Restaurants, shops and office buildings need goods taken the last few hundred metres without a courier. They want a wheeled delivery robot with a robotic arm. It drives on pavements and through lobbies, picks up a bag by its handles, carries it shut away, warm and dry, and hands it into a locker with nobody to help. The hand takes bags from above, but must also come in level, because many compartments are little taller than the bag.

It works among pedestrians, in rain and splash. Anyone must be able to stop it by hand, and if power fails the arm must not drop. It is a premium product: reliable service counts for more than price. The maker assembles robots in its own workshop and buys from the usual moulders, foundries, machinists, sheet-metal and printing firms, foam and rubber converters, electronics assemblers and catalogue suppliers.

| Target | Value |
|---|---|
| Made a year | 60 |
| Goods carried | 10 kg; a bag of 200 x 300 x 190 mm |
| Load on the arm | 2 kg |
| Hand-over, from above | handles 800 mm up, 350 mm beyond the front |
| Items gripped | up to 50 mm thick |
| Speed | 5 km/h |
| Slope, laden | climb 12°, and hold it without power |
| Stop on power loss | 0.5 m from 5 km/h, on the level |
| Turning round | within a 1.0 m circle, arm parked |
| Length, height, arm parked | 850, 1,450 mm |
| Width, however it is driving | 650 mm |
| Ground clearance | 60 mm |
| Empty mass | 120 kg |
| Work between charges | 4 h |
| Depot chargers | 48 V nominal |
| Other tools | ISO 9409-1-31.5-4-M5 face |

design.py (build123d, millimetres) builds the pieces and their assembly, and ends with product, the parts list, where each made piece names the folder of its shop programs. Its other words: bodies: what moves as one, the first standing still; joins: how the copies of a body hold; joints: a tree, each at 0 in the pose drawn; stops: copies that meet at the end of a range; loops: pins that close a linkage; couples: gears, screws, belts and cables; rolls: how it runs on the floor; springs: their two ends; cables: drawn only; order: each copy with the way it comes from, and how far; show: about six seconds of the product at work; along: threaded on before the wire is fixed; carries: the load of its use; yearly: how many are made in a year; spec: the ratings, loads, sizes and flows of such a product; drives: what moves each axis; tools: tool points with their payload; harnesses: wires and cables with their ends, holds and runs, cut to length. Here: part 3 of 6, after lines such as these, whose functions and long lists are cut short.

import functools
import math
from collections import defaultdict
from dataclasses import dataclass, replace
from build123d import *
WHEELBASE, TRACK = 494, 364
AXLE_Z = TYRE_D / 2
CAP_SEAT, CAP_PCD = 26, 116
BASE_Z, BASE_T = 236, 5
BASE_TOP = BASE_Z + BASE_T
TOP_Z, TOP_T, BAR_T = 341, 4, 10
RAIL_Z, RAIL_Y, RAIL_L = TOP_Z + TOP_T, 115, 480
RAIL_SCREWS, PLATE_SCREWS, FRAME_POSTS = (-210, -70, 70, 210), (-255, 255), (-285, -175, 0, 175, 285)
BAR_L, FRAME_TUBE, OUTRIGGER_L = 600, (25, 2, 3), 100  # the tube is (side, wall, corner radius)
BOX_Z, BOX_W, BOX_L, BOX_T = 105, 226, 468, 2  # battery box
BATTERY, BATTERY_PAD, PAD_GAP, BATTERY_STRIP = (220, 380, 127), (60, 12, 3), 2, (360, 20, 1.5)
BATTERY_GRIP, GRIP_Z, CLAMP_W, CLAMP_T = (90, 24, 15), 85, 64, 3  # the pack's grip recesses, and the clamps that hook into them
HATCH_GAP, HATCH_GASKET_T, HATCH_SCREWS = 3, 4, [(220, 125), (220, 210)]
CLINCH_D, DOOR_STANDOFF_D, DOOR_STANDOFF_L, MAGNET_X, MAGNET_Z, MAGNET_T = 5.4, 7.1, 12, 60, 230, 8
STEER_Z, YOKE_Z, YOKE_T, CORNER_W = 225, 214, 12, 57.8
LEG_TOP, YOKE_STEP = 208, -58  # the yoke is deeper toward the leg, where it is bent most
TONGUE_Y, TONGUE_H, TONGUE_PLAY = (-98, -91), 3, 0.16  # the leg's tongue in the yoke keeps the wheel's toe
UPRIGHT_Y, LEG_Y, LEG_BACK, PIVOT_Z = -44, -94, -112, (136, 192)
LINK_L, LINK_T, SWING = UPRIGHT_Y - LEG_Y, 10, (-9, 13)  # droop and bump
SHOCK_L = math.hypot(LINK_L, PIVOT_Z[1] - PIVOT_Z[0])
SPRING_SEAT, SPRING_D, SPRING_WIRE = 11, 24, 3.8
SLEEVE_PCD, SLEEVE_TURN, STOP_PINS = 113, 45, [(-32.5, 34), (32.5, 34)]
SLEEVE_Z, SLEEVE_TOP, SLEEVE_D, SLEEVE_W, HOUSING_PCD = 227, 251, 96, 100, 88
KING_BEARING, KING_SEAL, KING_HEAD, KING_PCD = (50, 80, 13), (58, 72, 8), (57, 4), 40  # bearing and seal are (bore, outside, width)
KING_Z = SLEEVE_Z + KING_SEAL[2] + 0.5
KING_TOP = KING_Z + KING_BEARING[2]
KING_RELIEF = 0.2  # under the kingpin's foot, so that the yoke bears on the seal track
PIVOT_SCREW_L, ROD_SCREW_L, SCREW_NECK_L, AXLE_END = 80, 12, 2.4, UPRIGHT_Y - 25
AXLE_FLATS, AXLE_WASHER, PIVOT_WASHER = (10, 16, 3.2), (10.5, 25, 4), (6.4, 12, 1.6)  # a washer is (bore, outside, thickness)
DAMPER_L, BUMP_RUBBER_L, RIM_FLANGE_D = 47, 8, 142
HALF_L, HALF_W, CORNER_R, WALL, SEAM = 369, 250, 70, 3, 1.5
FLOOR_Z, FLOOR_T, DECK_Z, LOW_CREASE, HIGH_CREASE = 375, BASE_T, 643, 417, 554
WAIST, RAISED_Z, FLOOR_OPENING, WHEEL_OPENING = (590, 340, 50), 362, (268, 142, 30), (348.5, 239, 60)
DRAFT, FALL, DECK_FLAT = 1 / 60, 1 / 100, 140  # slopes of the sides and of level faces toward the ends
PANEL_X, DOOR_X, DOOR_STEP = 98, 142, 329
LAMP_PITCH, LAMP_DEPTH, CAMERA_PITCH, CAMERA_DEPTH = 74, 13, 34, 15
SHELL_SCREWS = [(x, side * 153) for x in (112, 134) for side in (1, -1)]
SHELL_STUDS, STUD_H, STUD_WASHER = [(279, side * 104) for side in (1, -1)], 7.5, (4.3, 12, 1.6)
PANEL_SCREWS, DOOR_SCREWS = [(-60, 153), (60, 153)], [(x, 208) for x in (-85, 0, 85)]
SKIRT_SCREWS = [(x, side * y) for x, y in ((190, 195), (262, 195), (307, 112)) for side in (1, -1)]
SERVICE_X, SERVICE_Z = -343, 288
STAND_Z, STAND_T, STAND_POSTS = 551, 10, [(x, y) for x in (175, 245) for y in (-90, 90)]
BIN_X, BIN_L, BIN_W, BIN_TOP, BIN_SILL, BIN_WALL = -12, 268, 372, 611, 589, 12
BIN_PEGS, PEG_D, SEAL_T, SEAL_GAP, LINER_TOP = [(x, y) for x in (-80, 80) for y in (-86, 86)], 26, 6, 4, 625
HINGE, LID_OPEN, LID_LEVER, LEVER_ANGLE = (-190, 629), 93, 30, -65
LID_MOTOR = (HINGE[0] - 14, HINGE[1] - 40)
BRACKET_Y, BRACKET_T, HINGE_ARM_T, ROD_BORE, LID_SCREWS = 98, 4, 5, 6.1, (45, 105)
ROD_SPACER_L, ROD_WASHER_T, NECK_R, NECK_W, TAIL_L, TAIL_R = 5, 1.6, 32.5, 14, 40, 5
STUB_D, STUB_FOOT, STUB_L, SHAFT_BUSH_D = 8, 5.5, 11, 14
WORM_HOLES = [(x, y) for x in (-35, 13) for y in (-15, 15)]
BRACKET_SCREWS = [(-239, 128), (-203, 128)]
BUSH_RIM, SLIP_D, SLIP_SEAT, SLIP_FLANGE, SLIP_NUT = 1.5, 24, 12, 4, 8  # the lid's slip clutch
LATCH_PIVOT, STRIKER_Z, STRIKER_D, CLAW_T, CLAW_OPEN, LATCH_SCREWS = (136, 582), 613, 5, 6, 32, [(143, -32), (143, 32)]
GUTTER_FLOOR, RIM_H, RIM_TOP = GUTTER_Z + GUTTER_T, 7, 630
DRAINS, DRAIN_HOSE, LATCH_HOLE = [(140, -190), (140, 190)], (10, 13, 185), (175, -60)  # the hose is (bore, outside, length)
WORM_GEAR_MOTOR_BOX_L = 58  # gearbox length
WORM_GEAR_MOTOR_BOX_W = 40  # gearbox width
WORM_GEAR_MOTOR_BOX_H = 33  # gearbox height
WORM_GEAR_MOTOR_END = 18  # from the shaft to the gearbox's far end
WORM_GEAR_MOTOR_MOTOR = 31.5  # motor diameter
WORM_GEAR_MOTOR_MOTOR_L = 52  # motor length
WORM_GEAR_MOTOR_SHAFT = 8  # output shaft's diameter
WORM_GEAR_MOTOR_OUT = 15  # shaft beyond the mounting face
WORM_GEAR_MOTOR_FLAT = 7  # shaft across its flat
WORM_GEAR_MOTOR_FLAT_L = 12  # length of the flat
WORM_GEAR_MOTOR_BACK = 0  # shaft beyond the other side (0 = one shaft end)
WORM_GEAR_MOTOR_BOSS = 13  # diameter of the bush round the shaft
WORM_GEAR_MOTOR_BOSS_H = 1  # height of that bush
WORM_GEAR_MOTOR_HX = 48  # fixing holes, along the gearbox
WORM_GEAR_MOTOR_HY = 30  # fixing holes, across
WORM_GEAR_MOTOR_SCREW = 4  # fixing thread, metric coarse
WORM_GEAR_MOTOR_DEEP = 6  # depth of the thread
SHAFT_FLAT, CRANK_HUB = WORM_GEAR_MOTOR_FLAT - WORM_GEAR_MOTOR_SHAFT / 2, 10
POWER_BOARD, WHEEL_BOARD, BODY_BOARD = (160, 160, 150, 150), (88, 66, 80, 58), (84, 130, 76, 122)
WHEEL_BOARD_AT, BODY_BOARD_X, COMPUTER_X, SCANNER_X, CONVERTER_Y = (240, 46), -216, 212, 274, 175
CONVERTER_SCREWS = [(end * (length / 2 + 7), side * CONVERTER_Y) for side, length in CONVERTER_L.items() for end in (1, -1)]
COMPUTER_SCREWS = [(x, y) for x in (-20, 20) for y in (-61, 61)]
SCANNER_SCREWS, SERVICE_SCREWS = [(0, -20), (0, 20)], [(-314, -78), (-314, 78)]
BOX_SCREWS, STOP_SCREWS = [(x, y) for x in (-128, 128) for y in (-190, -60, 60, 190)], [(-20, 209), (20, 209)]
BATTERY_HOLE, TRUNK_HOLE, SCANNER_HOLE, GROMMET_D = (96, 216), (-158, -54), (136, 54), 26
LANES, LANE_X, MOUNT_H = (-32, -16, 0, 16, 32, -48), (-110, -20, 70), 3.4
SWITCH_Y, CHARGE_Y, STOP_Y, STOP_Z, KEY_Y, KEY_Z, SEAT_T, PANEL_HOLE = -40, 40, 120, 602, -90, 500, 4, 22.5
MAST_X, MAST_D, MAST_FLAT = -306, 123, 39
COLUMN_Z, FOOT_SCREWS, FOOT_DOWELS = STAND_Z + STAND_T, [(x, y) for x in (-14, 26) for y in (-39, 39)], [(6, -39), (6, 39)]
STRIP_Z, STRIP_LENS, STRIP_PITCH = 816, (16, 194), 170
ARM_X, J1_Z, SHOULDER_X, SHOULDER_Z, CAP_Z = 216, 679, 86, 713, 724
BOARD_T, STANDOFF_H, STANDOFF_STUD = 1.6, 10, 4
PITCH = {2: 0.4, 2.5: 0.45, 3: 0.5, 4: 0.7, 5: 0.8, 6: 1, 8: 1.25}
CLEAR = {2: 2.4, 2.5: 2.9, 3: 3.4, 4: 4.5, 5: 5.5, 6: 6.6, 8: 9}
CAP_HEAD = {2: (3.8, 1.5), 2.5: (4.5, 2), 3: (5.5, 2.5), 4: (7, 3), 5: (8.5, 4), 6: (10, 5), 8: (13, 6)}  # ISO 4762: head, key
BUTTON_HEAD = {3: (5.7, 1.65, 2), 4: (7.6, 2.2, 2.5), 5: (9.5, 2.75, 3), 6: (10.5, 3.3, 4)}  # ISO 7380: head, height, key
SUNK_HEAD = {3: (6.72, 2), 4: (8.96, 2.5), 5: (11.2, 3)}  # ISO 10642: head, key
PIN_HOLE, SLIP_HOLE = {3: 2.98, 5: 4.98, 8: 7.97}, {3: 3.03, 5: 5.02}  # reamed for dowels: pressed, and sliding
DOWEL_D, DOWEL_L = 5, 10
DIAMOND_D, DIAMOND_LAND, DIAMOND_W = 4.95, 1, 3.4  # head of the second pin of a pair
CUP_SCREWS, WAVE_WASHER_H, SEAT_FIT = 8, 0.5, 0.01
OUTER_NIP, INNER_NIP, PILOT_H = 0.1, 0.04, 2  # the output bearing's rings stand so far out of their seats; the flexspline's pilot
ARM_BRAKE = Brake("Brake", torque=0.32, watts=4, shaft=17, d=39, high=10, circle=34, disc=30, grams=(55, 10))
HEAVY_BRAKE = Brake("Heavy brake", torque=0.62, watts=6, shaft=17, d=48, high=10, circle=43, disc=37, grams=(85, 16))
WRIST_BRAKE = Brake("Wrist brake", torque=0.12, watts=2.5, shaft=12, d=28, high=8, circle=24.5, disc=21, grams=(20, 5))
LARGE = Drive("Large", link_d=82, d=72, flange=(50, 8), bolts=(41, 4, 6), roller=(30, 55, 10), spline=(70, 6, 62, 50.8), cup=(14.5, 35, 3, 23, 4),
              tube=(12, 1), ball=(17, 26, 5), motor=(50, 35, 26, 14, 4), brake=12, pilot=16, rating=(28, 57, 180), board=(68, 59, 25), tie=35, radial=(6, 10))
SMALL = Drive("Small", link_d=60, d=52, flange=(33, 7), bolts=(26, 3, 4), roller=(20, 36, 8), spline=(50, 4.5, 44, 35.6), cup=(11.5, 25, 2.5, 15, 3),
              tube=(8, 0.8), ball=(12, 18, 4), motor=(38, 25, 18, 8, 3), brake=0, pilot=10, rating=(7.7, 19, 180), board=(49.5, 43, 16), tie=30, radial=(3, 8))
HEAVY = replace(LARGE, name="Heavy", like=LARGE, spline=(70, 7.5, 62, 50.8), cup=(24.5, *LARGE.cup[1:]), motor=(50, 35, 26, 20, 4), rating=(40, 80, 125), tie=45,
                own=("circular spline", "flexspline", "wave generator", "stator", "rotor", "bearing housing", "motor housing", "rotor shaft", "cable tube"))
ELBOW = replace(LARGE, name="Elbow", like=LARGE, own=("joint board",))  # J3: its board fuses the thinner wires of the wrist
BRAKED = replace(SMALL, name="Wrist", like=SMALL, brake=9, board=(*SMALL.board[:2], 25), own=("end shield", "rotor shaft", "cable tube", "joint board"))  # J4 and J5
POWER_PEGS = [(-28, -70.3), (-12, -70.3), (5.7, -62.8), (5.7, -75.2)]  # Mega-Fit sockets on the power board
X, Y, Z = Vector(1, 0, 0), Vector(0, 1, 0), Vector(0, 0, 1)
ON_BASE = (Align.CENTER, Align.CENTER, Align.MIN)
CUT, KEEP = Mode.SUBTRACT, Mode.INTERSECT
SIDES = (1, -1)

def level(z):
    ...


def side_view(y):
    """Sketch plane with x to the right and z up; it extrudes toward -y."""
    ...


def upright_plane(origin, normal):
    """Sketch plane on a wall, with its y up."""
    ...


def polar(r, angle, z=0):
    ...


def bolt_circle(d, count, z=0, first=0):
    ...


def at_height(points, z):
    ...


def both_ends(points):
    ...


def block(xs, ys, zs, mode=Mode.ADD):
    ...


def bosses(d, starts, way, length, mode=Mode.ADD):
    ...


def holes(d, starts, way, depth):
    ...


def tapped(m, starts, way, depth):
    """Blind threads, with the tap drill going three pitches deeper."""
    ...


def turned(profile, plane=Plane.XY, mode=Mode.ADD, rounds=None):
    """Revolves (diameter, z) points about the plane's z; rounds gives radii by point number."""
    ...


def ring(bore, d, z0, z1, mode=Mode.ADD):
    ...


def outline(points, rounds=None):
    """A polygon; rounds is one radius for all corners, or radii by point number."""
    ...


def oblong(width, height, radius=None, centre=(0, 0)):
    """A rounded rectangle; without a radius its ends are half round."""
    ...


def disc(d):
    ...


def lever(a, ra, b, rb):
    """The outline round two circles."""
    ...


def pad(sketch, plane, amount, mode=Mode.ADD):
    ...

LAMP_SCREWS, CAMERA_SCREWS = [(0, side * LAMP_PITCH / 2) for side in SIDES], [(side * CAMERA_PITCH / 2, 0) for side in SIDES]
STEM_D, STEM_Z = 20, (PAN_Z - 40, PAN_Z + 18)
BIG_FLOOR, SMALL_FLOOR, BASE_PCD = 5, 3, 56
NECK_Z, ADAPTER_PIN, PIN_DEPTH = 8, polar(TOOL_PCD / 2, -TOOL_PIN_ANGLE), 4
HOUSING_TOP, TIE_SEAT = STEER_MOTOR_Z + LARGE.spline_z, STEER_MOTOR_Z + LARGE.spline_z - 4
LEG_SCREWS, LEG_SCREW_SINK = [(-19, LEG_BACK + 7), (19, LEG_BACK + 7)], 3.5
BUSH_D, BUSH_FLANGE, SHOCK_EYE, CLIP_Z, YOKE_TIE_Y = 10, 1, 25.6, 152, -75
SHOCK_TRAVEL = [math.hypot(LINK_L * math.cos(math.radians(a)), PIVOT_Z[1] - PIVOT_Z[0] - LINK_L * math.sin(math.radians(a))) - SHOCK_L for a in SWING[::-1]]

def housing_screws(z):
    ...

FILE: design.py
def make_steering_housing():
    """Clamps the bearing's outer ring in the sleeve, and carries reducer and motor."""
    j, shoulder, spigot, face, top = LARGE, KING_SEAL[1], KING_BEARING[1] - 0.02, SLEEVE_TOP + OUTER_NIP, HOUSING_TOP
    seat, room = j.spline[0], j.spline[3] + 1.6
    with BuildPart() as housing:
        turned([(shoulder, KING_TOP), (spigot - 0.6, KING_TOP), (spigot, KING_TOP + 0.3), (spigot, face), (SLEEVE_D, face), (SLEEVE_D, top), (seat + 6, top), (seat + 6, top + 2),
                (seat, top + 2), (seat, top), (room, top), (room, TIE_SEAT), (shoulder, TIE_SEAT)])
        holes(CLEAR[3], bolt_circle(j.spline[2], 6, TIE_SEAT), Z, top - TIE_SEAT)
        holes(CLEAR[4], housing_screws(face), Z, top - face)
    return housing.part


def make_kingpin():
    """The yoke's screws clamp seal track and bearing against its head, which carries the flexspline."""
    j, (head, high), foot = LARGE, KING_HEAD, STEER_Z + INNER_NIP
    shank, seat, tube, pilot, top = KING_BEARING[0] - 0.04, KING_BEARING[0] + SEAT_FIT, j.tube[0] + 0.1, j.pilot - SEAT_FIT, KING_TOP + high
    with BuildPart() as pin:
        turned([(tube + 2, foot), (shank - 0.6, foot), (shank, foot + 0.3), (shank, KING_Z - 0.3), (seat, KING_Z), (seat, KING_TOP), (head, KING_TOP), (head, top), (pilot, top),
                (pilot, top + PILOT_H - 0.3), (pilot - 0.6, top + PILOT_H), (tube, top + PILOT_H), (tube, foot + 1)])
        tapped(5, bolt_circle(KING_PCD, 6, foot), Z, 12)
        tapped(j.cup[4], bolt_circle(j.cup[3], CUP_SCREWS, top), -Z, 2.5 * j.cup[4])
    return pin.part


def make_seal_track():
    """Hard anodised; the retaining compound in its bore seals it on the kingpin."""
    bore, d, foot = KING_BEARING[0], KING_SEAL[0] - 0.04, YOKE_Z + YOKE_T
    with BuildPart() as track:
        turned([(bore, foot), (d - 1.2, foot), (d, foot + 1), (d, KING_Z), (bore + 0.8, KING_Z), (bore, KING_Z - 0.4)])
    return track.part


def make_kingpin_seal():
    bore, d, width = KING_SEAL
    lips = [point for z in (6, 2) for point in ((bore + 2, z + 1.2), (bore - 0.3, z + 0.2), (bore - 0.3, z - 0.2), (bore + 2, z - 1.2))]
    with BuildPart() as seal:
        turned([(bore + 2, 0), (d + 0.2, 0), (d + 0.2, width), (bore + 2, width), *lips], level(SLEEVE_Z))
    return seal.part


def make_yoke():
    top, floor = YOKE_Z + YOKE_T, YOKE_Z + 2
    with BuildPart() as yoke:
        with BuildSketch(level(LEG_TOP)) as plan:
            Circle(42)
            add(oblong(CORNER_W, -LEG_BACK, 10, (0, LEG_BACK / 2)))
            fillet([v for v in plan.vertices() if -40 < v.Y < -20], 8)
        extrude(amount=top - LEG_TOP)
        pad(outline([(YOKE_STEP, YOKE_Z), (50, YOKE_Z), (50, LEG_TOP - 1), (YOKE_STEP, LEG_TOP - 1)], {0: 5.2}), Plane.YZ.offset(-50), 100, CUT)  # clears tyre and upright
        block((-CORNER_W, CORNER_W), (TONGUE_Y[0] - TONGUE_PLAY / 2, TONGUE_Y[1] + TONGUE_PLAY / 2), (LEG_TOP, LEG_TOP + TONGUE_H + 0.3), CUT)
        holes(KING_BEARING[0], [(0, 0, STEER_Z - KING_RELIEF)], Z, 2)
        holes(CLEAR[5], bolt_circle(KING_PCD, 6, YOKE_Z), Z, YOKE_T)
        holes(10, bolt_circle(KING_PCD, 6, YOKE_Z), Z, STEER_Z - BIG_FLOOR - YOKE_Z)
        pad(oblong(7, 140, None, (0, -66.5)), level(floor), YOKE_T, CUT)  # cable groove
        pad(oblong(11, 18, 3.5, (0, YOKE_TIE_Y)), level(floor), YOKE_T, CUT)
        holes(27, [(0, 0, floor)], Z, YOKE_T)  # room for the cable to twist
        holes(CLEAR[6], at_height(LEG_SCREWS, top), -Z, top - LEG_TOP)
        holes(11, at_height(LEG_SCREWS, top), -Z, LEG_SCREW_SINK)
    return yoke.part


def make_leg():
    with BuildPart() as leg:
        pad(outline([(LEG_BACK, LEG_TOP), (LEG_BACK, PIVOT_Z[0] - 9), (LEG_Y + 8, PIVOT_Z[0] - 9), (LEG_Y + 8, LEG_TOP)]), Plane.YZ.offset(-CORNER_W / 2), CORNER_W)
        block((-CORNER_W / 2, CORNER_W / 2), TONGUE_Y, (LEG_TOP, LEG_TOP + TONGUE_H))
        pad(oblong(SHOCK_EYE + 0.4, 43, 3.5, (0, 181)), side_view(0), 200, CUT)
        holes(BUSH_D, [(-CORNER_W / 2, LEG_Y, z) for z in PIVOT_Z], X, CORNER_W)
        tapped(6, at_height(LEG_SCREWS, LEG_TOP), -Z, 17)
        tapped(4, [(11, LEG_BACK, CLIP_Z)], Y, 9)
    return leg.part

def make_upright():
    half, top, fork = CORNER_W / 2, PIVOT_Z[1] + 8, SHOCK_EYE / 2 + 0.2
    with BuildPart() as upright:
        pad(outline([(-half, 74), (half, 74), (half, top), (fork, top), (fork, 122), (-fork, 122), (-fork, top), (-half, top)], {0: 4, 1: 4, 4: 5.5, 5: 5.5}), side_view(UPRIGHT_Y + 8), 16)
        pad(oblong(AXLE_FLATS[0] + 0.06, AXLE_FLATS[1] + 0.06, AXLE_FLATS[2], (0, AXLE_Z)), side_view(0), 100, CUT)
        holes(BUSH_D, [(-half, UPRIGHT_Y, z) for z in PIVOT_Z], X, CORNER_W)
    return upright.part


def make_plain_link():
    """The ground shoulder of each pivot screw passes through both links of a pair. Faced to 0/-0.05 and plated, they leave it 0.15 to 0.3 of end play."""
    with BuildPart() as link:
        pad(lever((0, 0), 10, (LINK_L, 0), 10), Plane.XY, LINK_T)
        holes(8, [(0, 0, 0), (LINK_L, 0, 0)], Z, LINK_T)
    return link.part


def make_pivot_bush():
    with BuildPart() as bush:
        turned([(8.02, -BUSH_FLANGE), (15, -BUSH_FLANGE), (15, 0), (BUSH_D, 0), (BUSH_D, 8), (BUSH_D - 0.6, 8.5), (8.02, 8.5)])
    return bush.part


def shock_end():
    """Eye and spring seat, with z toward the other end."""
    bosses(14, [(-SHOCK_EYE / 2, 0, 0)], X, SHOCK_EYE)
    turned([(0, 0), (10, 0), (10, SPRING_SEAT - 2.5), (SPRING_D + 1, SPRING_SEAT - 2.5), (SPRING_D + 1, SPRING_SEAT), (15.4, SPRING_SEAT), (15.4, SPRING_SEAT + 3), (0, SPRING_SEAT + 3)])
    holes(8.02, [(-SHOCK_EYE / 2, 0, 0)], X, SHOCK_EYE)


def make_damper_body():
    with BuildPart() as body:
        shock_end()
        ring(0, 14, SPRING_SEAT, DAMPER_L)
        holes(11, [(0, 0, 28 + SHOCK_TRAVEL[0])], Z, 4 + SHOCK_TRAVEL[1] - SHOCK_TRAVEL[0])
        holes(6, [(0, 0, 30)], Z, 20)
    return body.part


def make_bump_rubber():
    """On the damper's rod; it is met after 7.8 mm of bump, at 1.8 times the laden wheel load, and takes the last 2.8 mm of the stroke."""
    with BuildPart() as buffer:
        turned([(5.8, 0), (13.5, 0), (13.5, BUMP_RUBBER_L - 2), (11, BUMP_RUBBER_L), (5.8, BUMP_RUBBER_L)])
    return buffer.part


def make_damper_eye():
    with BuildPart() as eye:
        shock_end()
        holes(5, [(0, 0, SPRING_SEAT + 3)], -Z, 8.5)
    return eye.part


def make_damper_rod():
    with BuildPart() as rod:
        ring(0, 5, SPRING_SEAT - 4, SPRING_SEAT + 3)
        ring(0, 5.94, SPRING_SEAT + 3, SHOCK_L - 30)
        ring(0, 10.9, SHOCK_L - 32, SHOCK_L - 28)
    return rod.part


def make_road_spring():
    """The envelope of the coil, as fitted."""
    with BuildPart() as spring:
        ring(SPRING_D - 2 * SPRING_WIRE, SPRING_D, 0, SHOCK_L - 2 * SPRING_SEAT)
    return spring.part


def make_cable_clip():
    """P-clip; z is along its screw, and the loop lies along y."""
    with BuildPart() as clip:
        block((-11, 5), (-5, 5), (0, 1.6))
        bosses(7.4, [(-11, -5, 3.7)], Y, 10)
        holes(5.4, [(-11, -5, 3.7)], Y, 10)
        holes(CLEAR[4], [(0, 0, 0)], Z, 2)
    return clip.part


# ---------------------------------------------------------------- Frame

BOX_FOLDS = [(-140, BASE_Z - 1), (1 - BOX_W / 2, BASE_Z - 1), (1 - BOX_W / 2, BOX_Z + 1), (BOX_W / 2 - 1, BOX_Z + 1), (BOX_W / 2 - 1, BASE_Z - 1), (140, BASE_Z - 1)]
STOP_FACE = BATTERY[1] / 2 + PAD_GAP
HOOK_Z = BOX_Z + BOX_T + GRIP_Z - BATTERY_GRIP[1] / 2 + PAD_GAP
STOP_FOLDS = [(STOP_FACE + CLAMP_T / 2 + y, z + CLAMP_T / 2) for y, z in ((-16.5, HOOK_Z), (0, HOOK_Z), (0, BOX_Z + BOX_T), (24, BOX_Z + BOX_T))]
HATCH_X, HATCH_Y, HATCH_Z = BOX_W / 2 - BOX_T + DOOR_STANDOFF_L, BOX_L / 2 + HATCH_GAP, BOX_Z - 1
HATCH_FOLDS = [(side * (HATCH_X + BOX_T / 2), HATCH_Y + y) for side, y in ((-1, -26), (-1, BOX_T / 2), (1, BOX_T / 2), (1, -26))]
SERVICE_FOLDS = [(SERVICE_X + 1, SERVICE_Z + 35), (SERVICE_X + 1, BASE_TOP + 1), (-305, BASE_TOP + 1)]
BRACKET_FOLDS = [(BRACKET_Y + BRACKET_T / 2, HINGE[1] + 8), (BRACKET_Y + BRACKET_T / 2, STAND_Z + BRACKET_T / 2), (136, STAND_Z + BRACKET_T / 2)]
CORNERS = [(end * WHEELBASE / 2, side * TRACK / 2) for end in SIDES for side in SIDES]


def folded(line, thick, plane, width):
    """Sheet along a middle line of square bends, with an inside radius of one thickness."""
    line = [Vector(p) for p in line]
    normals = [Z.cross((b - a).normalized()) for a, b in zip(line, line[1:])]
    shifts = [normals[0], *[a + b for a, b in zip(normals, normals[1:])], normals[-1]]
    left, right = ([tuple(p + s * way * thick / 2)[:2] for p, s in zip(line, shifts)] for way in SIDES)
    radii = {}
    for k in range(1, len(line) - 1):
        turns_left = normals[k - 1].cross(normals[k]).Z > 0
        radii[k], radii[2 * len(line) - 1 - k] = (thick, 2 * thick) if turns_left else (2 * thick, thick)
    pad(outline(left + right[::-1], radii), plane, width)


def board_holes(board, x=0, y=0):
    return [(x + a * board[2] / 2, y + b * board[3] / 2) for a in SIDES for b in SIDES]


def tie_slots(points, z, thick):
    """A pair of slots leaves a bridge for a cable tie."""
    for x, y in points:
        for side in SIDES:
            pad(oblong(10, thick + 0.5, None, (x, y + side * 8)), level(z), thick, CUT)


POWER_HOLES = board_holes(POWER_BOARD) + [(0, 0)]
WHEEL_BOARDS = [(math.copysign(WHEEL_BOARD_AT[0], x), math.copysign(WHEEL_BOARD_AT[1], y)) for x, y in CORNERS]
RAIL_HOLES = both_ends([(x, RAIL_Y) for x in RAIL_SCREWS])
PLATE_HOLES = both_ends([(x, RAIL_Y) for x in PLATE_SCREWS])


def make_base_plate():
    with BuildPart() as plate:
        pad(oblong(726, 480, 66), level(BASE_Z), BASE_T)  # it laps over the skirts' lips, and keeps the tyres' spray out
        for side in SIDES:  # flush with the battery box, for the hatches' gaskets
            block((-HATCH_X, HATCH_X), (side * BOX_L / 2, side * HALF_W), (BASE_Z, BASE_TOP), CUT)
        holes(SLEEVE_D + 0.5, at_height(CORNERS, BASE_Z), Z, BASE_T)
        holes(CLEAR[6], [spot + Vector(corner) for corner in CORNERS for spot in bolt_circle(SLEEVE_PCD, 4, BASE_Z, SLEEVE_TURN)], Z, BASE_T)
        holes(5, at_height(BOX_SCREWS, BASE_Z), Z, BASE_T)
        holes(4, at_height(SERVICE_SCREWS + CONVERTER_SCREWS, BASE_Z), Z, BASE_T)
        holes(3, at_height(POWER_HOLES + [hole for at in WHEEL_BOARDS for hole in board_holes(WHEEL_BOARD, *at)], BASE_Z), Z, BASE_T)
        holes(GROMMET_D, [(*BATTERY_HOLE, BASE_Z)], Z, BASE_T)
    return plate.part


def frame_tube(plane, length):
    side, wall, r = FRAME_TUBE
    pad(oblong(side, side, r), plane, length)
    pad(oblong(side - 2 * wall, side - 2 * wall, r - wall), plane, length, CUT)


def make_frame_post():
    """One stands before and one behind each steering sleeve."""
    with BuildPart() as post:
        frame_tube(level(BASE_TOP), TOP_Z - BAR_T - BASE_TOP)
    return post.part


def make_frame_outrigger():
    """Lies on the base plate, from a post out past the steering sleeve."""
    with BuildPart() as outrigger:
        frame_tube(Plane.XY, OUTRIGGER_L)
    return outrigger.part


def make_frame_bar():
    with BuildPart() as bar:
        block((-BAR_L / 2, BAR_L / 2), (-15, 15), (TOP_Z - BAR_T, TOP_Z))
        holes(6, [(x, 0, TOP_Z) for x in RAIL_SCREWS + PLATE_SCREWS], -Z, BAR_T)
    return bar.part


def make_top_plate():
    with BuildPart() as plate:
        pad(oblong(640, 420, 45), level(TOP_Z), TOP_T)
        holes(CLEAR[6], at_height(RAIL_HOLES + PLATE_HOLES, TOP_Z), Z, TOP_T)
        holes(4, at_height(both_ends(SKIRT_SCREWS), TOP_Z), Z, TOP_T)
        holes(CLEAR[4], [(SCANNER_X + x, y, TOP_Z) for x, y in SCANNER_SCREWS], Z, TOP_T)
        holes(GROMMET_D + 8, [(*TRUNK_HOLE, TOP_Z)], Z, TOP_T)
    return plate.part


def rail_section():
    """Extruded rail with a T-slot for M6 nuts."""
    high = FLOOR_Z - FLOOR_T - RAIL_Z
    half = [(4, high), (4, high - 3), (8, high - 3), (8, high - 9), (4, high - 13), (4, 4), (-4, 4)]
    with BuildSketch() as section:
        add(oblong(30, high, 1.5, (0, high / 2)))
        add(outline(half[:-1] + [(-y, z) for y, z in half[-2::-1]]), mode=CUT)
        for side in SIDES:
            add(oblong(5.5, 9, 1, (side * 9.5, 7.5)), mode=CUT)
    return section.sketch


def make_rail():
    with BuildPart() as rail:
        pad(rail_section(), Plane.YZ.offset(-RAIL_L / 2), RAIL_L)
        holes(CLEAR[6], [(x, 0, 0) for x in RAIL_SCREWS], Z, 5)
    return rail.part


def make_floor_plate():
    z = FLOOR_Z - FLOOR_T
    with BuildPart() as plate:
        pad(oblong(WAIST[0] - 10, WAIST[1] - 10, WAIST[2] - 5), level(z), FLOOR_T)
        holes(CLEAR[6], at_height(RAIL_HOLES + both_ends(STAND_POSTS), z), Z, FLOOR_T)
        holes(4, at_height(both_ends(SHELL_SCREWS + SHELL_STUDS + PANEL_SCREWS) + [(COMPUTER_X + x, y) for x, y in COMPUTER_SCREWS], z), Z, FLOOR_T)
        holes(3, at_height(board_holes(BODY_BOARD, BODY_BOARD_X), z), Z, FLOOR_T)
        holes(GROMMET_D, at_height([TRUNK_HOLE, SCANNER_HOLE], z), Z, FLOOR_T)
        holes(PEG_D + 1, [(BIN_X + x, y, z) for x, y in BIN_PEGS], Z, FLOOR_T)
        tie_slots([(x, y) for x in LANE_X for y in LANES], z, FLOOR_T)
    return plate.part


def make_shell_stud():
    """A fork in a shell's flange slides in between its head and its washer."""
    foot, neck = STUD_WASHER[2], (SHELL_STUDS[0][0] + 7 - PANEL_X) * FALL + WALL
    with BuildPart() as stud:
        turned([(CLEAR[4], foot), (8, foot), (8, neck), (14, neck), (16, neck + 1), (16, STUD_H), (CLEAR[4], STUD_H)])
    return stud.part


def make_stand_post():
    length = STAND_Z - STAND_T - FLOOR_Z
    with BuildPart() as post:
        Cylinder(10, length, align=ON_BASE)
        tapped(6, [(0, 0, 0)], Z, 14)
        tapped(6, [(0, 0, length)], -Z, 14)
    return post.part


def make_arm_plate():
    z = STAND_Z - STAND_T
    with BuildPart() as plate:
        pad(oblong(104, 212, 10, (211, 0)), level(z), STAND_T)
        pad(oblong(60, 84, 6, (155, 0)), level(z), STAND_T)  # tongue for the latch
        holes(CLEAR[6], at_height(STAND_POSTS, z), Z, STAND_T)
        holes(6, [spot + X * ARM_X for spot in bolt_circle(BASE_PCD, 4, z, 45)], Z, STAND_T)
        holes(PIN_HOLE[DOWEL_D], [spot + X * ARM_X for spot in bolt_circle(BASE_PCD, 2, z)], Z, STAND_T)
        holes(4, at_height(LATCH_SCREWS, z), Z, STAND_T)
        holes(32, [(ARM_X, 0, z)], Z, STAND_T)
        holes(14, [(*LATCH_HOLE, z)], Z, STAND_T)
    return plate.part


def make_mast_table():
    z = STAND_Z - STAND_T
    with BuildPart() as plate:
        pad(outline([(-161, -138), (-161, 138), (-252, 138), (MAST_X - 22, 50), (MAST_X - 22, -50), (-252, -138)], 6), level(z), STAND_T)
        holes(CLEAR[6], [(-x, y, z) for x, y in STAND_POSTS], Z, STAND_T)
        holes(5, [(MAST_X + x, y, z) for x, y in FOOT_SCREWS], Z, STAND_T)
        holes(PIN_HOLE[DOWEL_D], [(MAST_X + x, y, z) for x, y in FOOT_DOWELS], Z, STAND_T)
        holes(24, [(MAST_X, 0, z)], Z, STAND_T)
        holes(4, [(x, side * y, z) for x, y in BRACKET_SCREWS for side in SIDES], Z, STAND_T)
    return plate.part


def make_battery_box():
    with BuildPart() as box:
        folded(BOX_FOLDS, BOX_T, side_view(BOX_L / 2), BOX_L)
        holes(6.2, at_height(BOX_SCREWS, BASE_Z), -Z, BOX_T)
        holes(CLINCH_D, at_height(both_ends(STOP_SCREWS), BOX_Z), Z, BOX_T)
        holes(DOOR_STANDOFF_D, at_height(both_ends(DOOR_SCREWS), BOX_Z), Z, BOX_T)
        holes(DOOR_STANDOFF_D, [(-BOX_W / 2, side * y, z) for y, z in HATCH_SCREWS for side in SIDES], X, BOX_W)
    return box.part


def make_battery_hatch():
    """Shuts an end of the box, with the pack's plug and the way of its lead behind it."""
    with BuildPart() as hatch:
        folded(HATCH_FOLDS, BOX_T, level(HATCH_Z), BASE_TOP - HATCH_Z)
        for side in SIDES:
            block((side * (HATCH_X - BOX_T), side * 130), (200, HALF_W), (BASE_Z - 6, BASE_TOP), CUT)
        holes(CLEAR[4], [(-130, y, z) for y, z in HATCH_SCREWS], X, 260)
    return hatch.part


def make_hatch_gasket():
    high = BASE_TOP - HATCH_Z
    with BuildPart() as gasket:
        pad(oblong(BOX_W + 12, high, 2) - oblong(BOX_W - 16, high - 20, 4), Plane.XY, HATCH_GASKET_T)
    return gasket.part


def make_battery_stop():
    """Hooks into a grip recess of the pack; its screws draw the pack down on the floor of the box."""
    with BuildPart() as stop:
        folded(STOP_FOLDS, CLAMP_T, Plane.YZ.offset(-CLAMP_W / 2), CLAMP_W)
        for screw in STOP_SCREWS:  # slots, to set the pads' squeeze
            pad(oblong(CLEAR[4], 7.5, None, screw), level(BOX_Z + BOX_T), CLAMP_T, CUT)
    return stop.part


def make_foam_pad(size):
    with BuildPart() as foam:
        Box(*size, align=ON_BASE)
    return foam.part


def make_service_panel():
    with BuildPart() as panel:
        folded(SERVICE_FOLDS, BOX_T, side_view(92), 184)
        holes(22.4, [(SERVICE_X, y, SERVICE_Z) for y in (SWITCH_Y, CHARGE_Y)], X, BOX_T)  # IEC 60947-5-1 size 22
        holes(CLEAR[4], at_height(SERVICE_SCREWS, BASE_TOP), Z, BOX_T)
    return panel.part


# ---------------------------------------------------------------- Lid drive


def make_left_hinge_bracket():
    with BuildPart() as bracket:
        folded(BRACKET_FOLDS, BRACKET_T, Plane.YZ.offset(-247), 66)
        holes(CLEAR[4], at_height(BRACKET_SCREWS, STAND_Z), Z, BRACKET_T)
        holes(CLEAR[5], [(HINGE[0], BRACKET_Y, HINGE[1])], Y, BRACKET_T)
        holes(SHAFT_BUSH_D, [(LID_MOTOR[0], BRACKET_Y, LID_MOTOR[1])], Y, BRACKET_T)
        holes(CLEAR[4], [(LID_MOTOR[0] + x, BRACKET_Y, LID_MOTOR[1] + z) for x, z in WORM_HOLES], Y, BRACKET_T)
    return bracket.part


def make_right_hinge_bracket():
    with BuildPart() as bracket:
        mirror(make_left_hinge_bracket(), Plane.XZ)
    return bracket.part


def make_hinge_stub():
    """Clamped to its bracket on a broad foot; the hinge arm turns on it."""
    d = STUB_D - 0.06
    with BuildPart() as stub:
        turned([(5.2, 0), (15, 0), (15, STUB_FOOT), (d, STUB_FOOT), (d, STUB_L - 0.2), (d - 0.4, STUB_L), (5.2, STUB_L)])
    return stub.part


def make_shaft_bush():
    """Takes the rod's push off the gearbox, whose shaft bears only 80 N from the side."""
    bore, d = WORM_GEAR_MOTOR_SHAFT + 0.06, SHAFT_BUSH_D + 0.06
    with BuildPart() as bush:
        turned([(bore, -2.8), (d - 0.6, -2.8), (d, -2.5), (d, 0), (20, 0), (20, BUSH_RIM), (bore, BUSH_RIM)])
    return bush.part


def make_hinge_arm():
    """A swan neck that swings round the edge of the deck."""
    with BuildPart() as arm:
        with BuildSketch():
            SlotArc(Edge.make_three_point_arc(*[polar(NECK_R, angle) for angle in (-86, -40, 3)]), NECK_W)
        extrude(amount=HINGE_ARM_T)
        pad(lever((0, 0), 7.5, polar(NECK_R, -86), 6.5), Plane.XY, HINGE_ARM_T)
        pad(lever((NECK_R + 2, 3), 6.5, (LID_SCREWS[1], 3), 5), Plane.XY, HINGE_ARM_T)
        holes(STUB_D, [(0, 0, 0)], Z, HINGE_ARM_T)
        holes(5, [polar(LID_LEVER, LEVER_ANGLE)], Z, HINGE_ARM_T)
        holes(CLEAR[3], [(x, 3, 0) for x in LID_SCREWS], Z, HINGE_ARM_T)
    return arm.part


def make_lid_crank():
    """Held between the linings of the slip clutch. With the lid open, its tail stands on the bracket's foot."""
    drop = math.degrees(math.asin((LID_MOTOR[1] - STAND_Z - BRACKET_T - TAIL_R) / TAIL_L))
    with BuildPart() as crank:
        pad(lever((0, 0), CRANK_HUB, (LID_LEVER, 0), 6), Plane.XY, HINGE_ARM_T)
        pad(lever((0, 0), CRANK_HUB, polar(TAIL_L, 180 + drop - LID_OPEN - LEVER_ANGLE), TAIL_R), Plane.XY, HINGE_ARM_T)
        holes(SLIP_SEAT, [(0, 0, 0)], Z, HINGE_ARM_T)
        holes(5, [(LID_LEVER, 0, 0)], Z, HINGE_ARM_T)
    return crank.part


def make_slip_hub():
    """Hardened, on the flat of the motor's shaft; the crank's seat begins at z = 0."""
    end, seat = HINGE_ARM_T + SLIP_NUT + 1, SLIP_SEAT - 0.04
    with BuildPart() as hub:
        turned([(0, -SLIP_FLANGE), (SLIP_D, -SLIP_FLANGE), (SLIP_D, -1), (2 * CRANK_HUB, -1), (2 * CRANK_HUB, 0), (seat, 0), (seat, HINGE_ARM_T - 0.5), (SLIP_SEAT, HINGE_ARM_T - 0.5), (SLIP_SEAT, end), (0, end)])
        with BuildSketch(level(-SLIP_FLANGE)):
            Circle(WORM_GEAR_MOTOR_SHAFT / 2 + 0.02)
            with Locations((SHAFT_FLAT + 2.02, 0)):
                Rectangle(4, 10, mode=CUT)
        extrude(amount=SLIP_FLANGE + end, mode=CUT)
    return hub.part


def make_slip_nut():
    """Outer lining, keyed plate, disc springs and setting nut."""
    with BuildPart() as nut:
        turned([(0, 0), (2 * CRANK_HUB, 0), (2 * CRANK_HUB, 1), (SLIP_D, 1), (SLIP_D, 2.5), (17, 4), (0, 4)])
        hexagon(17, 4, SLIP_NUT)
        holes(SLIP_SEAT, [(0, 0, 0)], Z, SLIP_NUT)
    return nut.part


def latch_foot():
    return oblong(30, 78, 4, (LATCH_SCREWS[0][0], 0))


def make_latch_case():
    x, z = LATCH_PIVOT
    with BuildPart() as case:
        pad(latch_foot(), level(GUTTER_FLOOR), 3)
        block((x - 8, x + 22), (-24, 24), (GUTTER_FLOOR, z + 10))
        block((x - 8, x + 20.5), (-CLAW_T / 2 - 0.1, CLAW_T / 2 + 0.1), (z - 9, z + 10), CUT)
        holes(8, [(x, -24, z)], Y, 48)
        holes(CLEAR[4], at_height(LATCH_SCREWS, GUTTER_FLOOR), Z, 3)
    return case.part


def make_latch_claw():
    """Built shut, about its axle. The ramp of its beak draws the striker down by 3 mm, onto the seals."""
    beak = STRIKER_Z - LATCH_PIVOT[1] + STRIKER_D / 2
    with BuildPart() as claw:
        pad(outline([(3, 0), (6, -2), (11, 8), (11, beak + 8), (-8, beak + 8), (-8, beak + 2.5), (-1, beak), (3, beak)], {3: 6, 4: 3}), side_view(CLAW_T / 2), CLAW_T)
        bosses(14, [(0, -CLAW_T / 2, 0)], Y, CLAW_T)
        bosses(7.9, [(0, -12, 0)], Y, 24)
    return claw.part


def make_key_lock():
    with BuildPart() as lock:
        turned([(0, 3), (25, 3), (28, 0), (22, 0), (22, -12), (18, -12), (18, -30), (0, -30)])
        block((-1, 1), (-4, 4), (-10, 3), CUT)
    return lock.part


def make_lid_rod():
    end = Vector(HINGE) - Vector(LID_MOTOR)
    with BuildPart() as rod:
        pad(lever((0, 0), 4, end, 4), Plane.XY, HINGE_ARM_T)
        bosses(12, [(0, 0, 0), end], Z, HINGE_ARM_T)
        holes(ROD_BORE, [(0, 0, 0), end], Z, HINGE_ARM_T)
    return rod.part


def make_worm_gear_motor_gearbox():
    mid = WORM_GEAR_MOTOR_END - WORM_GEAR_MOTOR_BOX_L / 2
    with BuildPart() as gearbox:
        with Locations((mid, 0, -WORM_GEAR_MOTOR_BOX_H / 2)):
            Box(WORM_GEAR_MOTOR_BOX_L, WORM_GEAR_MOTOR_BOX_W, WORM_GEAR_MOTOR_BOX_H)
        fillet(gearbox.edges().filter_by(Axis.Z), 3)
        with BuildSketch(Plane.XY.offset(-2)):
            with Locations((mid, 0)):
                RectangleRounded(WORM_GEAR_MOTOR_BOX_L, WORM_GEAR_MOTOR_BOX_W, 3)
                RectangleRounded(WORM_GEAR_MOTOR_BOX_L - 0.8, WORM_GEAR_MOTOR_BOX_W - 0.8, 2.6, mode=Mode.SUBTRACT)
        extrude(amount=-0.4, mode=Mode.SUBTRACT)  # the joint under the cover plate
        with Locations((0, 0, WORM_GEAR_MOTOR_BOSS_H / 2)):
            Cylinder(WORM_GEAR_MOTOR_BOSS / 2, WORM_GEAR_MOTOR_BOSS_H)
        with Locations((0, 0, -WORM_GEAR_MOTOR_BOX_H / 2)):
            Cylinder(WORM_GEAR_MOTOR_SHAFT / 2 + 0.05, 2 * WORM_GEAR_MOTOR_BOX_H, mode=Mode.SUBTRACT)
        with Locations(*[(mid + x * WORM_GEAR_MOTOR_HX / 2, y * WORM_GEAR_MOTOR_HY / 2, -WORM_GEAR_MOTOR_DEEP / 2) for x in (-1, 1) for y in (-1, 1)]):
            Cylinder(WORM_GEAR_MOTOR_SCREW / 2, WORM_GEAR_MOTOR_DEEP, mode=Mode.SUBTRACT)
    return gearbox.part


def make_worm_gear_motor_motor():
    back = WORM_GEAR_MOTOR_END - WORM_GEAR_MOTOR_BOX_L - WORM_GEAR_MOTOR_MOTOR_L
    with BuildPart() as motor:
        with Locations(Location((back + WORM_GEAR_MOTOR_MOTOR_L / 2, 0, -WORM_GEAR_MOTOR_BOX_H / 2), (0, 90, 0))):
            Cylinder(WORM_GEAR_MOTOR_MOTOR / 2, WORM_GEAR_MOTOR_MOTOR_L)
        fillet(motor.faces().sort_by(Axis.X)[0].edges(), 1.5)
        with Locations(Location((back - 1.2, 0, -WORM_GEAR_MOTOR_BOX_H / 2), (0, 90, 0))):
            Cylinder(WORM_GEAR_MOTOR_MOTOR * 0.2, 2.4)  # the rear bearing
    return motor.part


def make_worm_gear_motor_tags():
    back = WORM_GEAR_MOTOR_END - WORM_GEAR_MOTOR_BOX_L - WORM_GEAR_MOTOR_MOTOR_L
    with BuildPart() as tags:
        with Locations((back - 4, WORM_GEAR_MOTOR_MOTOR * 0.33, -WORM_GEAR_MOTOR_BOX_H / 2), (back - 4, -WORM_GEAR_MOTOR_MOTOR * 0.33, -WORM_GEAR_MOTOR_BOX_H / 2)):
            Box(8, 0.5, 2.8)
            Cylinder(0.6, 3, rotation=(90, 0, 0), mode=Mode.SUBTRACT)
    return tags.part


def make_worm_gear_motor_shaft():
    with BuildPart() as shaft:
        with Locations((0, 0, (WORM_GEAR_MOTOR_OUT - WORM_GEAR_MOTOR_BOX_H - WORM_GEAR_MOTOR_BACK) / 2)):
            Cylinder(WORM_GEAR_MOTOR_SHAFT / 2, WORM_GEAR_MOTOR_OUT + WORM_GEAR_MOTOR_BOX_H + WORM_GEAR_MOTOR_BACK)
        chamfer(shaft.edges().filter_by(GeomType.CIRCLE), 0.4)
        with Locations((WORM_GEAR_MOTOR_FLAT, 0, WORM_GEAR_MOTOR_OUT - WORM_GEAR_MOTOR_FLAT_L / 2)):
            Box(WORM_GEAR_MOTOR_SHAFT, WORM_GEAR_MOTOR_SHAFT, WORM_GEAR_MOTOR_FLAT_L, mode=Mode.SUBTRACT)
        if WORM_GEAR_MOTOR_BACK:
            with Locations((WORM_GEAR_MOTOR_FLAT, 0, WORM_GEAR_MOTOR_FLAT_L / 2 - WORM_GEAR_MOTOR_BOX_H - WORM_GEAR_MOTOR_BACK)):
                Box(WORM_GEAR_MOTOR_SHAFT, WORM_GEAR_MOTOR_SHAFT, WORM_GEAR_MOTOR_FLAT_L, mode=Mode.SUBTRACT)
    return shaft.part


# ---------------------------------------------------------------- Boards and bought electrics


def bare_board(board, screws):
    with BuildPart() as card:
        pad(oblong(board[0], board[1], 3), Plane.XY, BOARD_T)
        holes(3.2, at_height(screws, 0), Z, BOARD_T)
    return card.part


def make_power_board():
    with BuildPart() as board:
        add(bare_board(POWER_BOARD, POWER_HOLES))
        holes(3, at_height(POWER_PEGS, 0), Z, BOARD_T)
    return board.part


def make_wheel_board():
    return bare_board(WHEEL_BOARD, board_holes(WHEEL_BOARD))


def make_body_board():
    return bare_board(BODY_BOARD, board_holes(BODY_BOARD))


def make_lamp_board():
    return bare_board((16, LAMP_PITCH + 10), LAMP_SCREWS)


def make_strip_board():
    return bare_board((16, STRIP_PITCH + 10), [(0, side * STRIP_PITCH / 2) for side in SIDES])


def make_battery():
    with BuildPart() as pack:
        Box(*BATTERY, align=ON_BASE)
        fillet(pack.edges().filter_by(Axis.Y), 5)
        for side in SIDES:  # grip recesses
            pad(oblong(*BATTERY_GRIP[:2]), upright_plane((0, side * BATTERY[1] / 2, GRIP_Z), -Y * side), BATTERY_GRIP[2], CUT)
    return pack.part


def make_converter(length):
    with BuildPart() as case:
        pad(oblong(length + 28, 40, 4), Plane.XY, 3)
        Box(length, 64, 36, align=ON_BASE)
        for y in range(-24, 25, 8):  # cooling fins
            block((-length / 2, length / 2), (y - 2.5, y + 2.5), (28, 36), CUT)
        holes(CLEAR[4], bolt_circle(length + 14, 2), Z, 3)
    return case.part


def make_computer():
    with BuildPart() as case:
        pad(oblong(60, 134, 4), Plane.XY, 3)
        pad(oblong(106, 110, 6), Plane.XY, 52)
        for z in range(12, 45, 6):  # cooling fins
            block((45, 54), (-48, 48), (z, z + 3), CUT)
        holes(CLEAR[4], at_height(COMPUTER_SCREWS, 0), Z, 3)
    return case.part


def make_scanner():
    with BuildPart() as scanner:
        turned([(0, 0), (72, 0), (72, 6), (70, 7), (70, 24), (0, 24)], rounds={4: 2})
        holes(4, at_height(SCANNER_SCREWS, 0), Z, 7)
    return scanner.part


def make_camera():
    with BuildPart() as camera:
        pad(oblong(CAMERA_PITCH + 8, 24, 3), level(-2), 2)
        block((-12, 12), (-12, 12), (-7, -2))
        ring(0, 14, 0, 11)
        holes(3.2, [(side * CAMERA_PITCH / 2, 0, -2) for side in SIDES], Z, 2)
    return camera.part


def make_stop_button():
    with BuildPart() as button:
        turned([(0, 25), (40, 23), (40, 14), (24, 11), (24, 5), (30, 5), (30, 0), (22, 0), (22, -12), (20, -12), (20, -30), (0, -30)], rounds={1: 5})
    return button.part


def make_power_switch():
    with BuildPart() as switch:
        turned([(0, 2), (17, 2), (17, 2.5), (23, 2.5), (25, 0), (22, 0), (22, -12), (19, -12), (19, -28), (0, -28)])
    return switch.part


def make_charge_socket():
    with BuildPart() as socket:
        turned([(0, 14), (26, 14), (26, 3), (30, 3), (30, 0), (22, 0), (22, -12), (18, -12), (18, -18), (0, -18)], rounds={1: 2})
    return socket.part


def make_plate_grommet():
    with BuildPart() as grommet:
        turned([(20, -2), (28.6, -2), (28.6, 0), (GROMMET_D, 0), (GROMMET_D, BASE_T), (31, BASE_T), (31, BASE_T + 2), (20, BASE_T + 2)], rounds={0: 1.5, 7: 1.5})
    return grommet.part


def make_board_grommet(j, bundle):
    """Slit; it grips the wires in the middle of a joint board, so that they twist in the cable tube only."""
    hole = j.tube[0] - 1
    with BuildPart() as grommet:
        turned([(bundle, -1), (hole + 1, -1), (hole + 1, 0), (hole, 0), (hole, BOARD_T), (hole + 1, BOARD_T), (hole + 1, BOARD_T + 1), (bundle, BOARD_T + 1)], rounds={1: 0.5})
    return grommet.part


def make_stem_grommet():
    with BuildPart() as grommet:
        ring(5.6, STEM_D - 2.5, 0, 6)
    return grommet.part


def make_tie_mount():
    with BuildPart() as mount:
        pad(oblong(10, 10, 1.5), Plane.XY, 1)
        Box(5.4, 5, MOUNT_H, align=ON_BASE)
        block((-1.5, 1.5), (-3, 3), (1, MOUNT_H - 1), CUT)
    return mount.part


# ---------------------------------------------------------------- Standard parts


def hexagon(flats, z0, z1, mode=Mode.ADD):
    with BuildSketch(level(z0)) as sketch:
        RegularPolygon(flats / 2, 6, major_radius=False)
    extrude(sketch.sketch, amount=z1 - z0, mode=mode)


def make_cap_screw(m, length):
    with BuildPart() as screw:
        head, key = CAP_HEAD[m]
        turned([(0, -length), (m, -length), (m, 0), (head, 0), (head, m), (0, m)])
        hexagon(key, 0.45 * m, m, CUT)
    return screw.part


def make_button_screw(m, length):
    with BuildPart() as screw:
        head, high, key = BUTTON_HEAD[m]
        turned([(0, -length), (m, -length), (m, 0), (head, 0), (head, 0.25 * high), (0.55 * head, high), (0, high)])
        hexagon(key, 0.3 * high, high, CUT)
    return screw.part


def make_sunk_screw(m, length):
    with BuildPart() as screw:
        head, key = SUNK_HEAD[m]
        turned([(0, -length), (m, -length), (m, (m - head) / 2), (head, 0), (0, 0)])
        hexagon(key, -0.4 * m, 0, CUT)
    return screw.part

def make_tapping_screw(length):
    with BuildPart() as screw:
        turned([(0, -length), (0.6, -length), (2.9, 2.3 - length), (2.9, 0), (5.5, 0), (5.5, 1.4), (3.6, 2.4), (0, 2.4)])
        hexagon(2, 1, 2.4, CUT)
    return screw.part


def shoulder_screw(d, length, m, thread, neck, head, high):
    """ISO 7379; the shoulder's end lies on z = 0."""
    lead, top = 0.6 * PITCH[m], length + high
    with BuildPart() as screw:
        turned([(0, -thread), (m - 2 * lead, -thread), (m, lead - thread), (m, -SCREW_NECK_L), (neck, -SCREW_NECK_L), (neck, 0), (0.94 * d, 0), (d, 0.03 * d), (d, length - 2),
                (0.94 * d, length - 2), (0.94 * d, length), (head, length), (head, top - 0.04 * head), (0.92 * head, top), (0, top)])
        hexagon(d / 2, top - 0.4 * d, top, CUT)
    return screw.part


def make_pivot_screw():
    return shoulder_screw(8, PIVOT_SCREW_L, 6, 11, 4.58, 13, 5.5)


def make_rod_screw():
    return shoulder_screw(6, ROD_SCREW_L, 5, 9.5, 3.86, 10, 4.5)


def make_set_screw(m, length):
    with BuildPart() as screw:
        turned([(0, -length), (m - 1, -length), (m, 0.5 - length), (m, 0), (0, 0)])
        hexagon(m / 2, -2, 0, CUT)
    return screw.part


def make_nut(m, flats, high):
    with BuildPart() as nut:
        hexagon(flats, 0, high)
        holes(m, [(0, 0, 0)], Z, high)
    return nut.part


def make_lock_nut(m, flats, high, overall):
    with BuildPart() as nut:
        hexagon(flats, 0, high)
        turned([(0, high), (0.94 * flats, high), (0.8 * flats, overall), (0, overall)])
        holes(m, [(0, 0, 0)], Z, overall)
    return nut.part


def make_clinch_nut():
    with BuildPart() as nut:
        turned([(4, -0.9), (CLINCH_D, -0.9), (CLINCH_D, 0), (7.9, 0), (7.9, 2), (4, 2)])
    return nut.part


def make_sleeve(bore, d, high, foot=0):
    with BuildPart() as sleeve:
        ring(bore, d, foot, foot + high)
    return sleeve.part


def make_dowel(d, length):
    with BuildPart() as pin:
        Cylinder(d / 2, length, align=ON_BASE)
        chamfer(pin.edges().filter_by(GeomType.CIRCLE), d / 10)
    return pin.part


def make_diamond_pin():
    """Its head is relieved along x, toward the dowel or pilot that it is paired with."""
    r, land, half = DOWEL_D / 2, DIAMOND_LAND / 2, DIAMOND_W / 2
    with BuildPart() as pin:
        turned([(0, 0), (DOWEL_D - 0.6, 0), (DOWEL_D, 0.3), (DOWEL_D, PIN_DEPTH), (DIAMOND_D, PIN_DEPTH), (DIAMOND_D, DOWEL_L - 1), (DIAMOND_D - 1, DOWEL_L), (0, DOWEL_L)])
        pad(disc(DOWEL_D + 1) - outline(both_ends([(half, 0), (land, r), (-land, r)])), level(PIN_DEPTH), DOWEL_L, CUT)
    return pin.part


def make_standoff(high):
    with BuildPart() as standoff:
        hexagon(5.5, 0, high)
        ring(0, 3, -STANDOFF_STUD, 0)
        holes(3, [(0, 0, high)], -Z, 7)
    return standoff.part


# ---------------------------------------------------------------- Pieces

WHITE, GREY, BLACK, OPAL = "#eef0f2 paint", "#66707d paint", "#16171a paint", "#fff9ea plastic"
BLACK_ANODISED, HARD_ANODISED, DARK_GLASS = "#1b1c20 anodised", "#77787a anodised", "#0e0f12 plastic"
ALUMINIUM, STEEL = "aluminium 6061-T6", "mild steel S235"


def made(material, finish, *names):
    return {name: {"folder": name.lower().replace(" ", "_"), "material": material, "finish": finish} for name in names}


def bought(what, material, finish, grams, threads=(), **more):
    return {"bought": what, "material": material, "finish": finish, "grams": grams, **({"threads": list(threads)} if threads else {}), **more}


def thread(m, starts, way, length, male=False, pitch=None):
    return [{"male": male, "d": m, "pitch": pitch or PITCH[m], "from": Vector(start), "to": Vector(start) + way * length} for start in starts]


def module_pieces(j, reducer=None, motor=None, grams=()):
    roller, ball = "crossed roller bearing {} x {} x {}, split outer ring, width ground to 0/-0.02".format(*j.roller), "thin ball bearing {} x {} x {}, sealed".format(*j.ball)
    parts = {
        "circular spline": (reducer, "cast iron", "grey steel"),
        "flexspline": (reducer, "alloy steel", "bright steel"),
        "wave generator": (reducer, "bearing steel", "bright steel"),
        "stator": (motor, "electrical steel and copper", "copper"),
        "rotor": (motor, "steel ring with neodymium magnets", "nickel"),
        "roller outer ring": (roller, "bearing steel", "ground steel"),
        "roller inner ring": (roller, "bearing steel", "ground steel"),
        "ball outer ring": (ball, "bearing steel", "ground steel"),
        "ball inner ring": (ball, "bearing steel", "ground steel"),
        "motor magnet": (f"encoder magnet ring, bore {j.ball[0]}", "ferrite on steel", "dark grey steel"),
        "output magnet": (f"absolute encoder magnet ring, bore {j.tube[0]}", "ferrite on steel", "dark grey steel"),
        "lip seal": (f"lip seal {j.flange[0]} x {j.flange[0] + 4} x 2", "rubber NBR", "black rubber"),
        "wave washer": (f"wave spring washer for a bearing of {j.ball[1]} mm, 25 N at {WAVE_WASHER_H} high", "spring steel", "blackened steel"),
    }
    pieces = {
        **{f"{j.name} {name}": bought(*part, weight) for (name, part), weight in zip(parts.items(), grams)},
        **made("aluminium 7075-T6", "aluminium", f"{j.name} motor housing", f"{j.name} end shield"),
        **made("aluminium 7075-T6", "#c9ccd0 anodised", f"{j.name} bearing retainer", f"{j.name} bearing housing"),
        **made("aluminium 7075-T6", HARD_ANODISED, f"{j.name} output flange"),
        **made("steel C45", "bright steel", f"{j.name} rotor shaft"),
        **made("stainless steel 304", "stainless steel", f"{j.name} cable tube"),
        **made("FR4", "green", f"{j.name} joint board"),
        **made("silicone", "#15161a rubber", f"{j.name} band"),
    }
    return {j.piece(part): pieces[j.piece(part)] for part in j.own} if j.like else pieces


def brake_pieces(b):
    what = f"thin spring-applied brake {b.torque} N m, 24 V {b.watts} W, bore {b.shaft}, {b.d} x {b.high}"
    return {f"{b.name} body": bought(what, "steel and copper", "blackened steel", b.grams[0]), f"{b.name} disc": bought(what, "steel and friction lining", "steel", b.grams[1])}


HUB_MOTOR = "gearless hub motor 48 V 350 W, 7 N m, with spring-applied brake 8 N m, Hall sensors, two ball bearings, lip seal and vulcanised tyre 200 x 60"
DAMPER = "oil damper, 75 between eyes, stroke 16, with spring seat"
KINGPIN_BEARING = "crossed roller bearing {} x {} x {}, sealed, split outer ring, C0 20.9 kN, width ground to 0/-0.02".format(*KING_BEARING)
WORM_MOTOR = "worm gear motor 12 V 10 rpm, 3.5 N m, 58 x 40, shaft 8 mm"
LATCH = "cinching latch with gear motor 12 V 6 W, IP67, pulls 200 N, holds 1000 N, with shut switch and cable release"
ACTUATOR = "linear servo actuator 24 V 12 W, 250 N, stroke 12, self-locking lead screw, CAN"
PAN_MOTOR = "hollow gimbal servo motor 12 V 6 W, 0.3 N m, bore 22, with bearings and encoder, CAN"
TILT_SERVO = "bus servo 12 V 3 W, 0.5 N m, double output, IP67, CAN with terminator"
LIDAR, AERIAL = "360 degree lidar, 16 lines, 103 x 77, PoE 9 W", "combined satellite positioning and 4G aerial 99 x 36, two ports, M8 mount with locating hole"
PANEL_THREAD = thread(22, [(0, 0, 0)], -Z, 12, True, 1)

PIECES = {
    **made("PC-ABS", WHITE, "Front shell", "Rear shell", "Side panel", "Front skirt", "Rear skirt", "Belly door"),
    **made("PA12", WHITE, "Lid", "Gutter", "Mast shell", "Head cone", "Turret", "Crown", "Camera pod", "Sensor hood", "Arm collar", "Gripper half"),
    **made("PA12", GREY, "Lid pad", "Shoulder cap", "Shoulder lid", "Upper arm cover", "Forearm cover"),
    **made("PA12", BLACK, "Wrist cap", "Hand cover", "Hub cap"),
    **made("PA12", "black plastic", "Finger", "Marker holder", "Port holder", "Panel lug", "Shell lug"),
    **made("foam", "#1d93ad foam", "Bin"),  # bin and liner are stiff expanded polypropylene, moulded with steam
    **made("foam", "#e4e6ea foam", "Lid liner"),
    **made("acrylic", DARK_GLASS, "Front window", "Port glass", "Pod plug"),
    **made("acrylic", OPAL, "Lamp lens", "Marker lens", "Strip lens"),
    **made("rubber NBR", "black rubber", "Finger pad"),
    **made("silicone", "#15161a rubber", "Flange ring"),
    **made(ALUMINIUM, WHITE, "Arm base", "Shoulder", "Upper arm", "Forearm", "Wrist housing", "Hand housing", "Mast plate"),
    **made(ALUMINIUM, "aluminium", "Tool hub", "Tool flange", "Gripper adapter", "Floor plate", "Stand post", "Arm plate", "Mast table", "Mast foot", "Shell stud", "Head stem", "Steering housing"),
    **made(ALUMINIUM, HARD_ANODISED, "Seal track"),
    **made(ALUMINIUM, BLACK_ANODISED, "Yoke", "Leg", "Upright", "Steering sleeve", "Kingpin", "Finger crank", "Finger link", "Lidar deck", "Head spine", "Lidar hood"),
    **made("aluminium 6063-T6", "aluminium", "Rail", "Mast column"),
    **made("brass C360", "brass", "Crosshead", "Hinge stub", "Shaft bush"),
    **made(STEEL, BLACK, "Base plate", "Frame post", "Frame outrigger", "Frame bar", "Top plate", "Battery box", "Battery hatch", "Battery stop", "Service panel"),
    **made("foam", "black foam", "Hatch gasket"),  # the gaskets are closed-cell EPDM sheet with an adhesive back
    **made("foam", "#8a8d92 foam", "Shoulder cap gasket", "Shoulder step gasket", "Shoulder lid gasket", "Upper arm gasket", "Forearm gasket", "Wrist gasket", "Hand gasket", "Hand sill gasket"),
    **made("structural steel S355", "#1b1c20 zinc steel", "Plain link"),
    **{f"{size} white band": made("silicone", "#e4e6ea rubber", f"{size} band")[f"{size} band"] for size in ("Large", "Small")},
    **made(STEEL, "zinc steel", "Left hinge bracket", "Right hinge bracket", "Hinge arm", "Lid crank", "Lid rod"),
    **made("spring steel", BLACK, "Road spring"),
    **made("FR4", "green", "Power board", "Wheel board", "Body board", "Lamp board", "Strip board"),
    **module_pieces(LARGE, "strain wave reducer, flat hollow component set 20, 100 to 1, 28 N m", "frameless torque motor 50 x 14, bore 26, 24 V, 0.42 N m",
                    (70, 20, 45, 110, 45, 70, 50, 5, 3, 8, 3, 1, 0.3)),
    **module_pieces(SMALL, "strain wave reducer, flat hollow component set 14, 100 to 1, 7.8 N m", "frameless torque motor 38 x 8, bore 18, 24 V, 0.11 N m",
                    (32, 9, 19, 42, 14, 23, 17, 2, 1, 5, 2, 1, 0.1)),
    **module_pieces(HEAVY, "strain wave reducer, standard cup component set 20, 100 to 1, 40 N m, 82 N m peak", "frameless torque motor 50 x 20, bore 26, 24 V, 0.6 N m", (90, 32, 58, 150, 62)),
    **module_pieces(ELBOW),
    **module_pieces(BRAKED),
    **brake_pieces(ARM_BRAKE),
    **brake_pieces(HEAVY_BRAKE),
    **brake_pieces(WRIST_BRAKE),
    "Hub stator": bought(HUB_MOTOR, "steel and copper", "steel", 1650, thread(10, [(0, 0, UPRIGHT_Y - 7)], -Z, UPRIGHT_Y - 7 - AXLE_END, True, 1)),
    "Hub rotor": bought(HUB_MOTOR, "aluminium, steel and magnets", "aluminium", 1280, thread(3, bolt_circle(CAP_PCD, 6, CAP_SEAT), -Z, 8)),
    "Tyre": bought(HUB_MOTOR, "rubber NR", "#26282c rubber", 850),
    "Kingpin outer ring": bought(KINGPIN_BEARING, "bearing steel", "ground steel", 155),
    "Kingpin inner ring": bought(KINGPIN_BEARING, "bearing steel", "ground steel", 115),
    "Kingpin seal": bought("shaft seal with dust lip {} x {} x {}, DIN 3760 AS, stainless spring".format(*KING_SEAL), "rubber NBR", "black rubber", 16),
    "Damper body": bought(DAMPER, "steel", "blackened steel", 70),
    "Damper rod": bought(DAMPER, "steel", "chrome", 12, thread(5, [(0, 0, SPRING_SEAT + 3)], -Z, 7, True)),
    "Damper eye": bought("shock absorber eye, bore 8, M5, with spring seat", "steel", "blackened steel", 33, thread(5, [(0, 0, SPRING_SEAT + 3)], -Z, 8.5)),
    "Bump rubber": bought("polyurethane bump stop 6 x 13.5 x 8, 90 Shore A", "TPU", "black rubber", 1),
    "Pivot bush": bought("flanged composite bush 8 x 10 x 9.5", "bronze and PTFE", "bronze", 3),
    "Pivot screw": bought("shoulder screw 8 x 80, M6, ISO 7379, 12.9", "alloy steel 12.9", "zinc steel", 39, thread(6, [(0, 0, -SCREW_NECK_L)], -Z, 11 - SCREW_NECK_L, True)),
    "Rod screw": bought("shoulder screw 6 x 12, M5, ISO 7379, 12.9", "alloy steel 12.9", "blackened steel", 6.4, thread(5, [(0, 0, -SCREW_NECK_L)], -Z, 9.5 - SCREW_NECK_L, True)),
    "Rod spacer": bought("nylon spacer 6.2 x 10 x 5", "PA6", "white plastic", 0.3),
    "Cable clip": bought("nylon P-clip 5.4, M4", "PA6", "black plastic", 1),
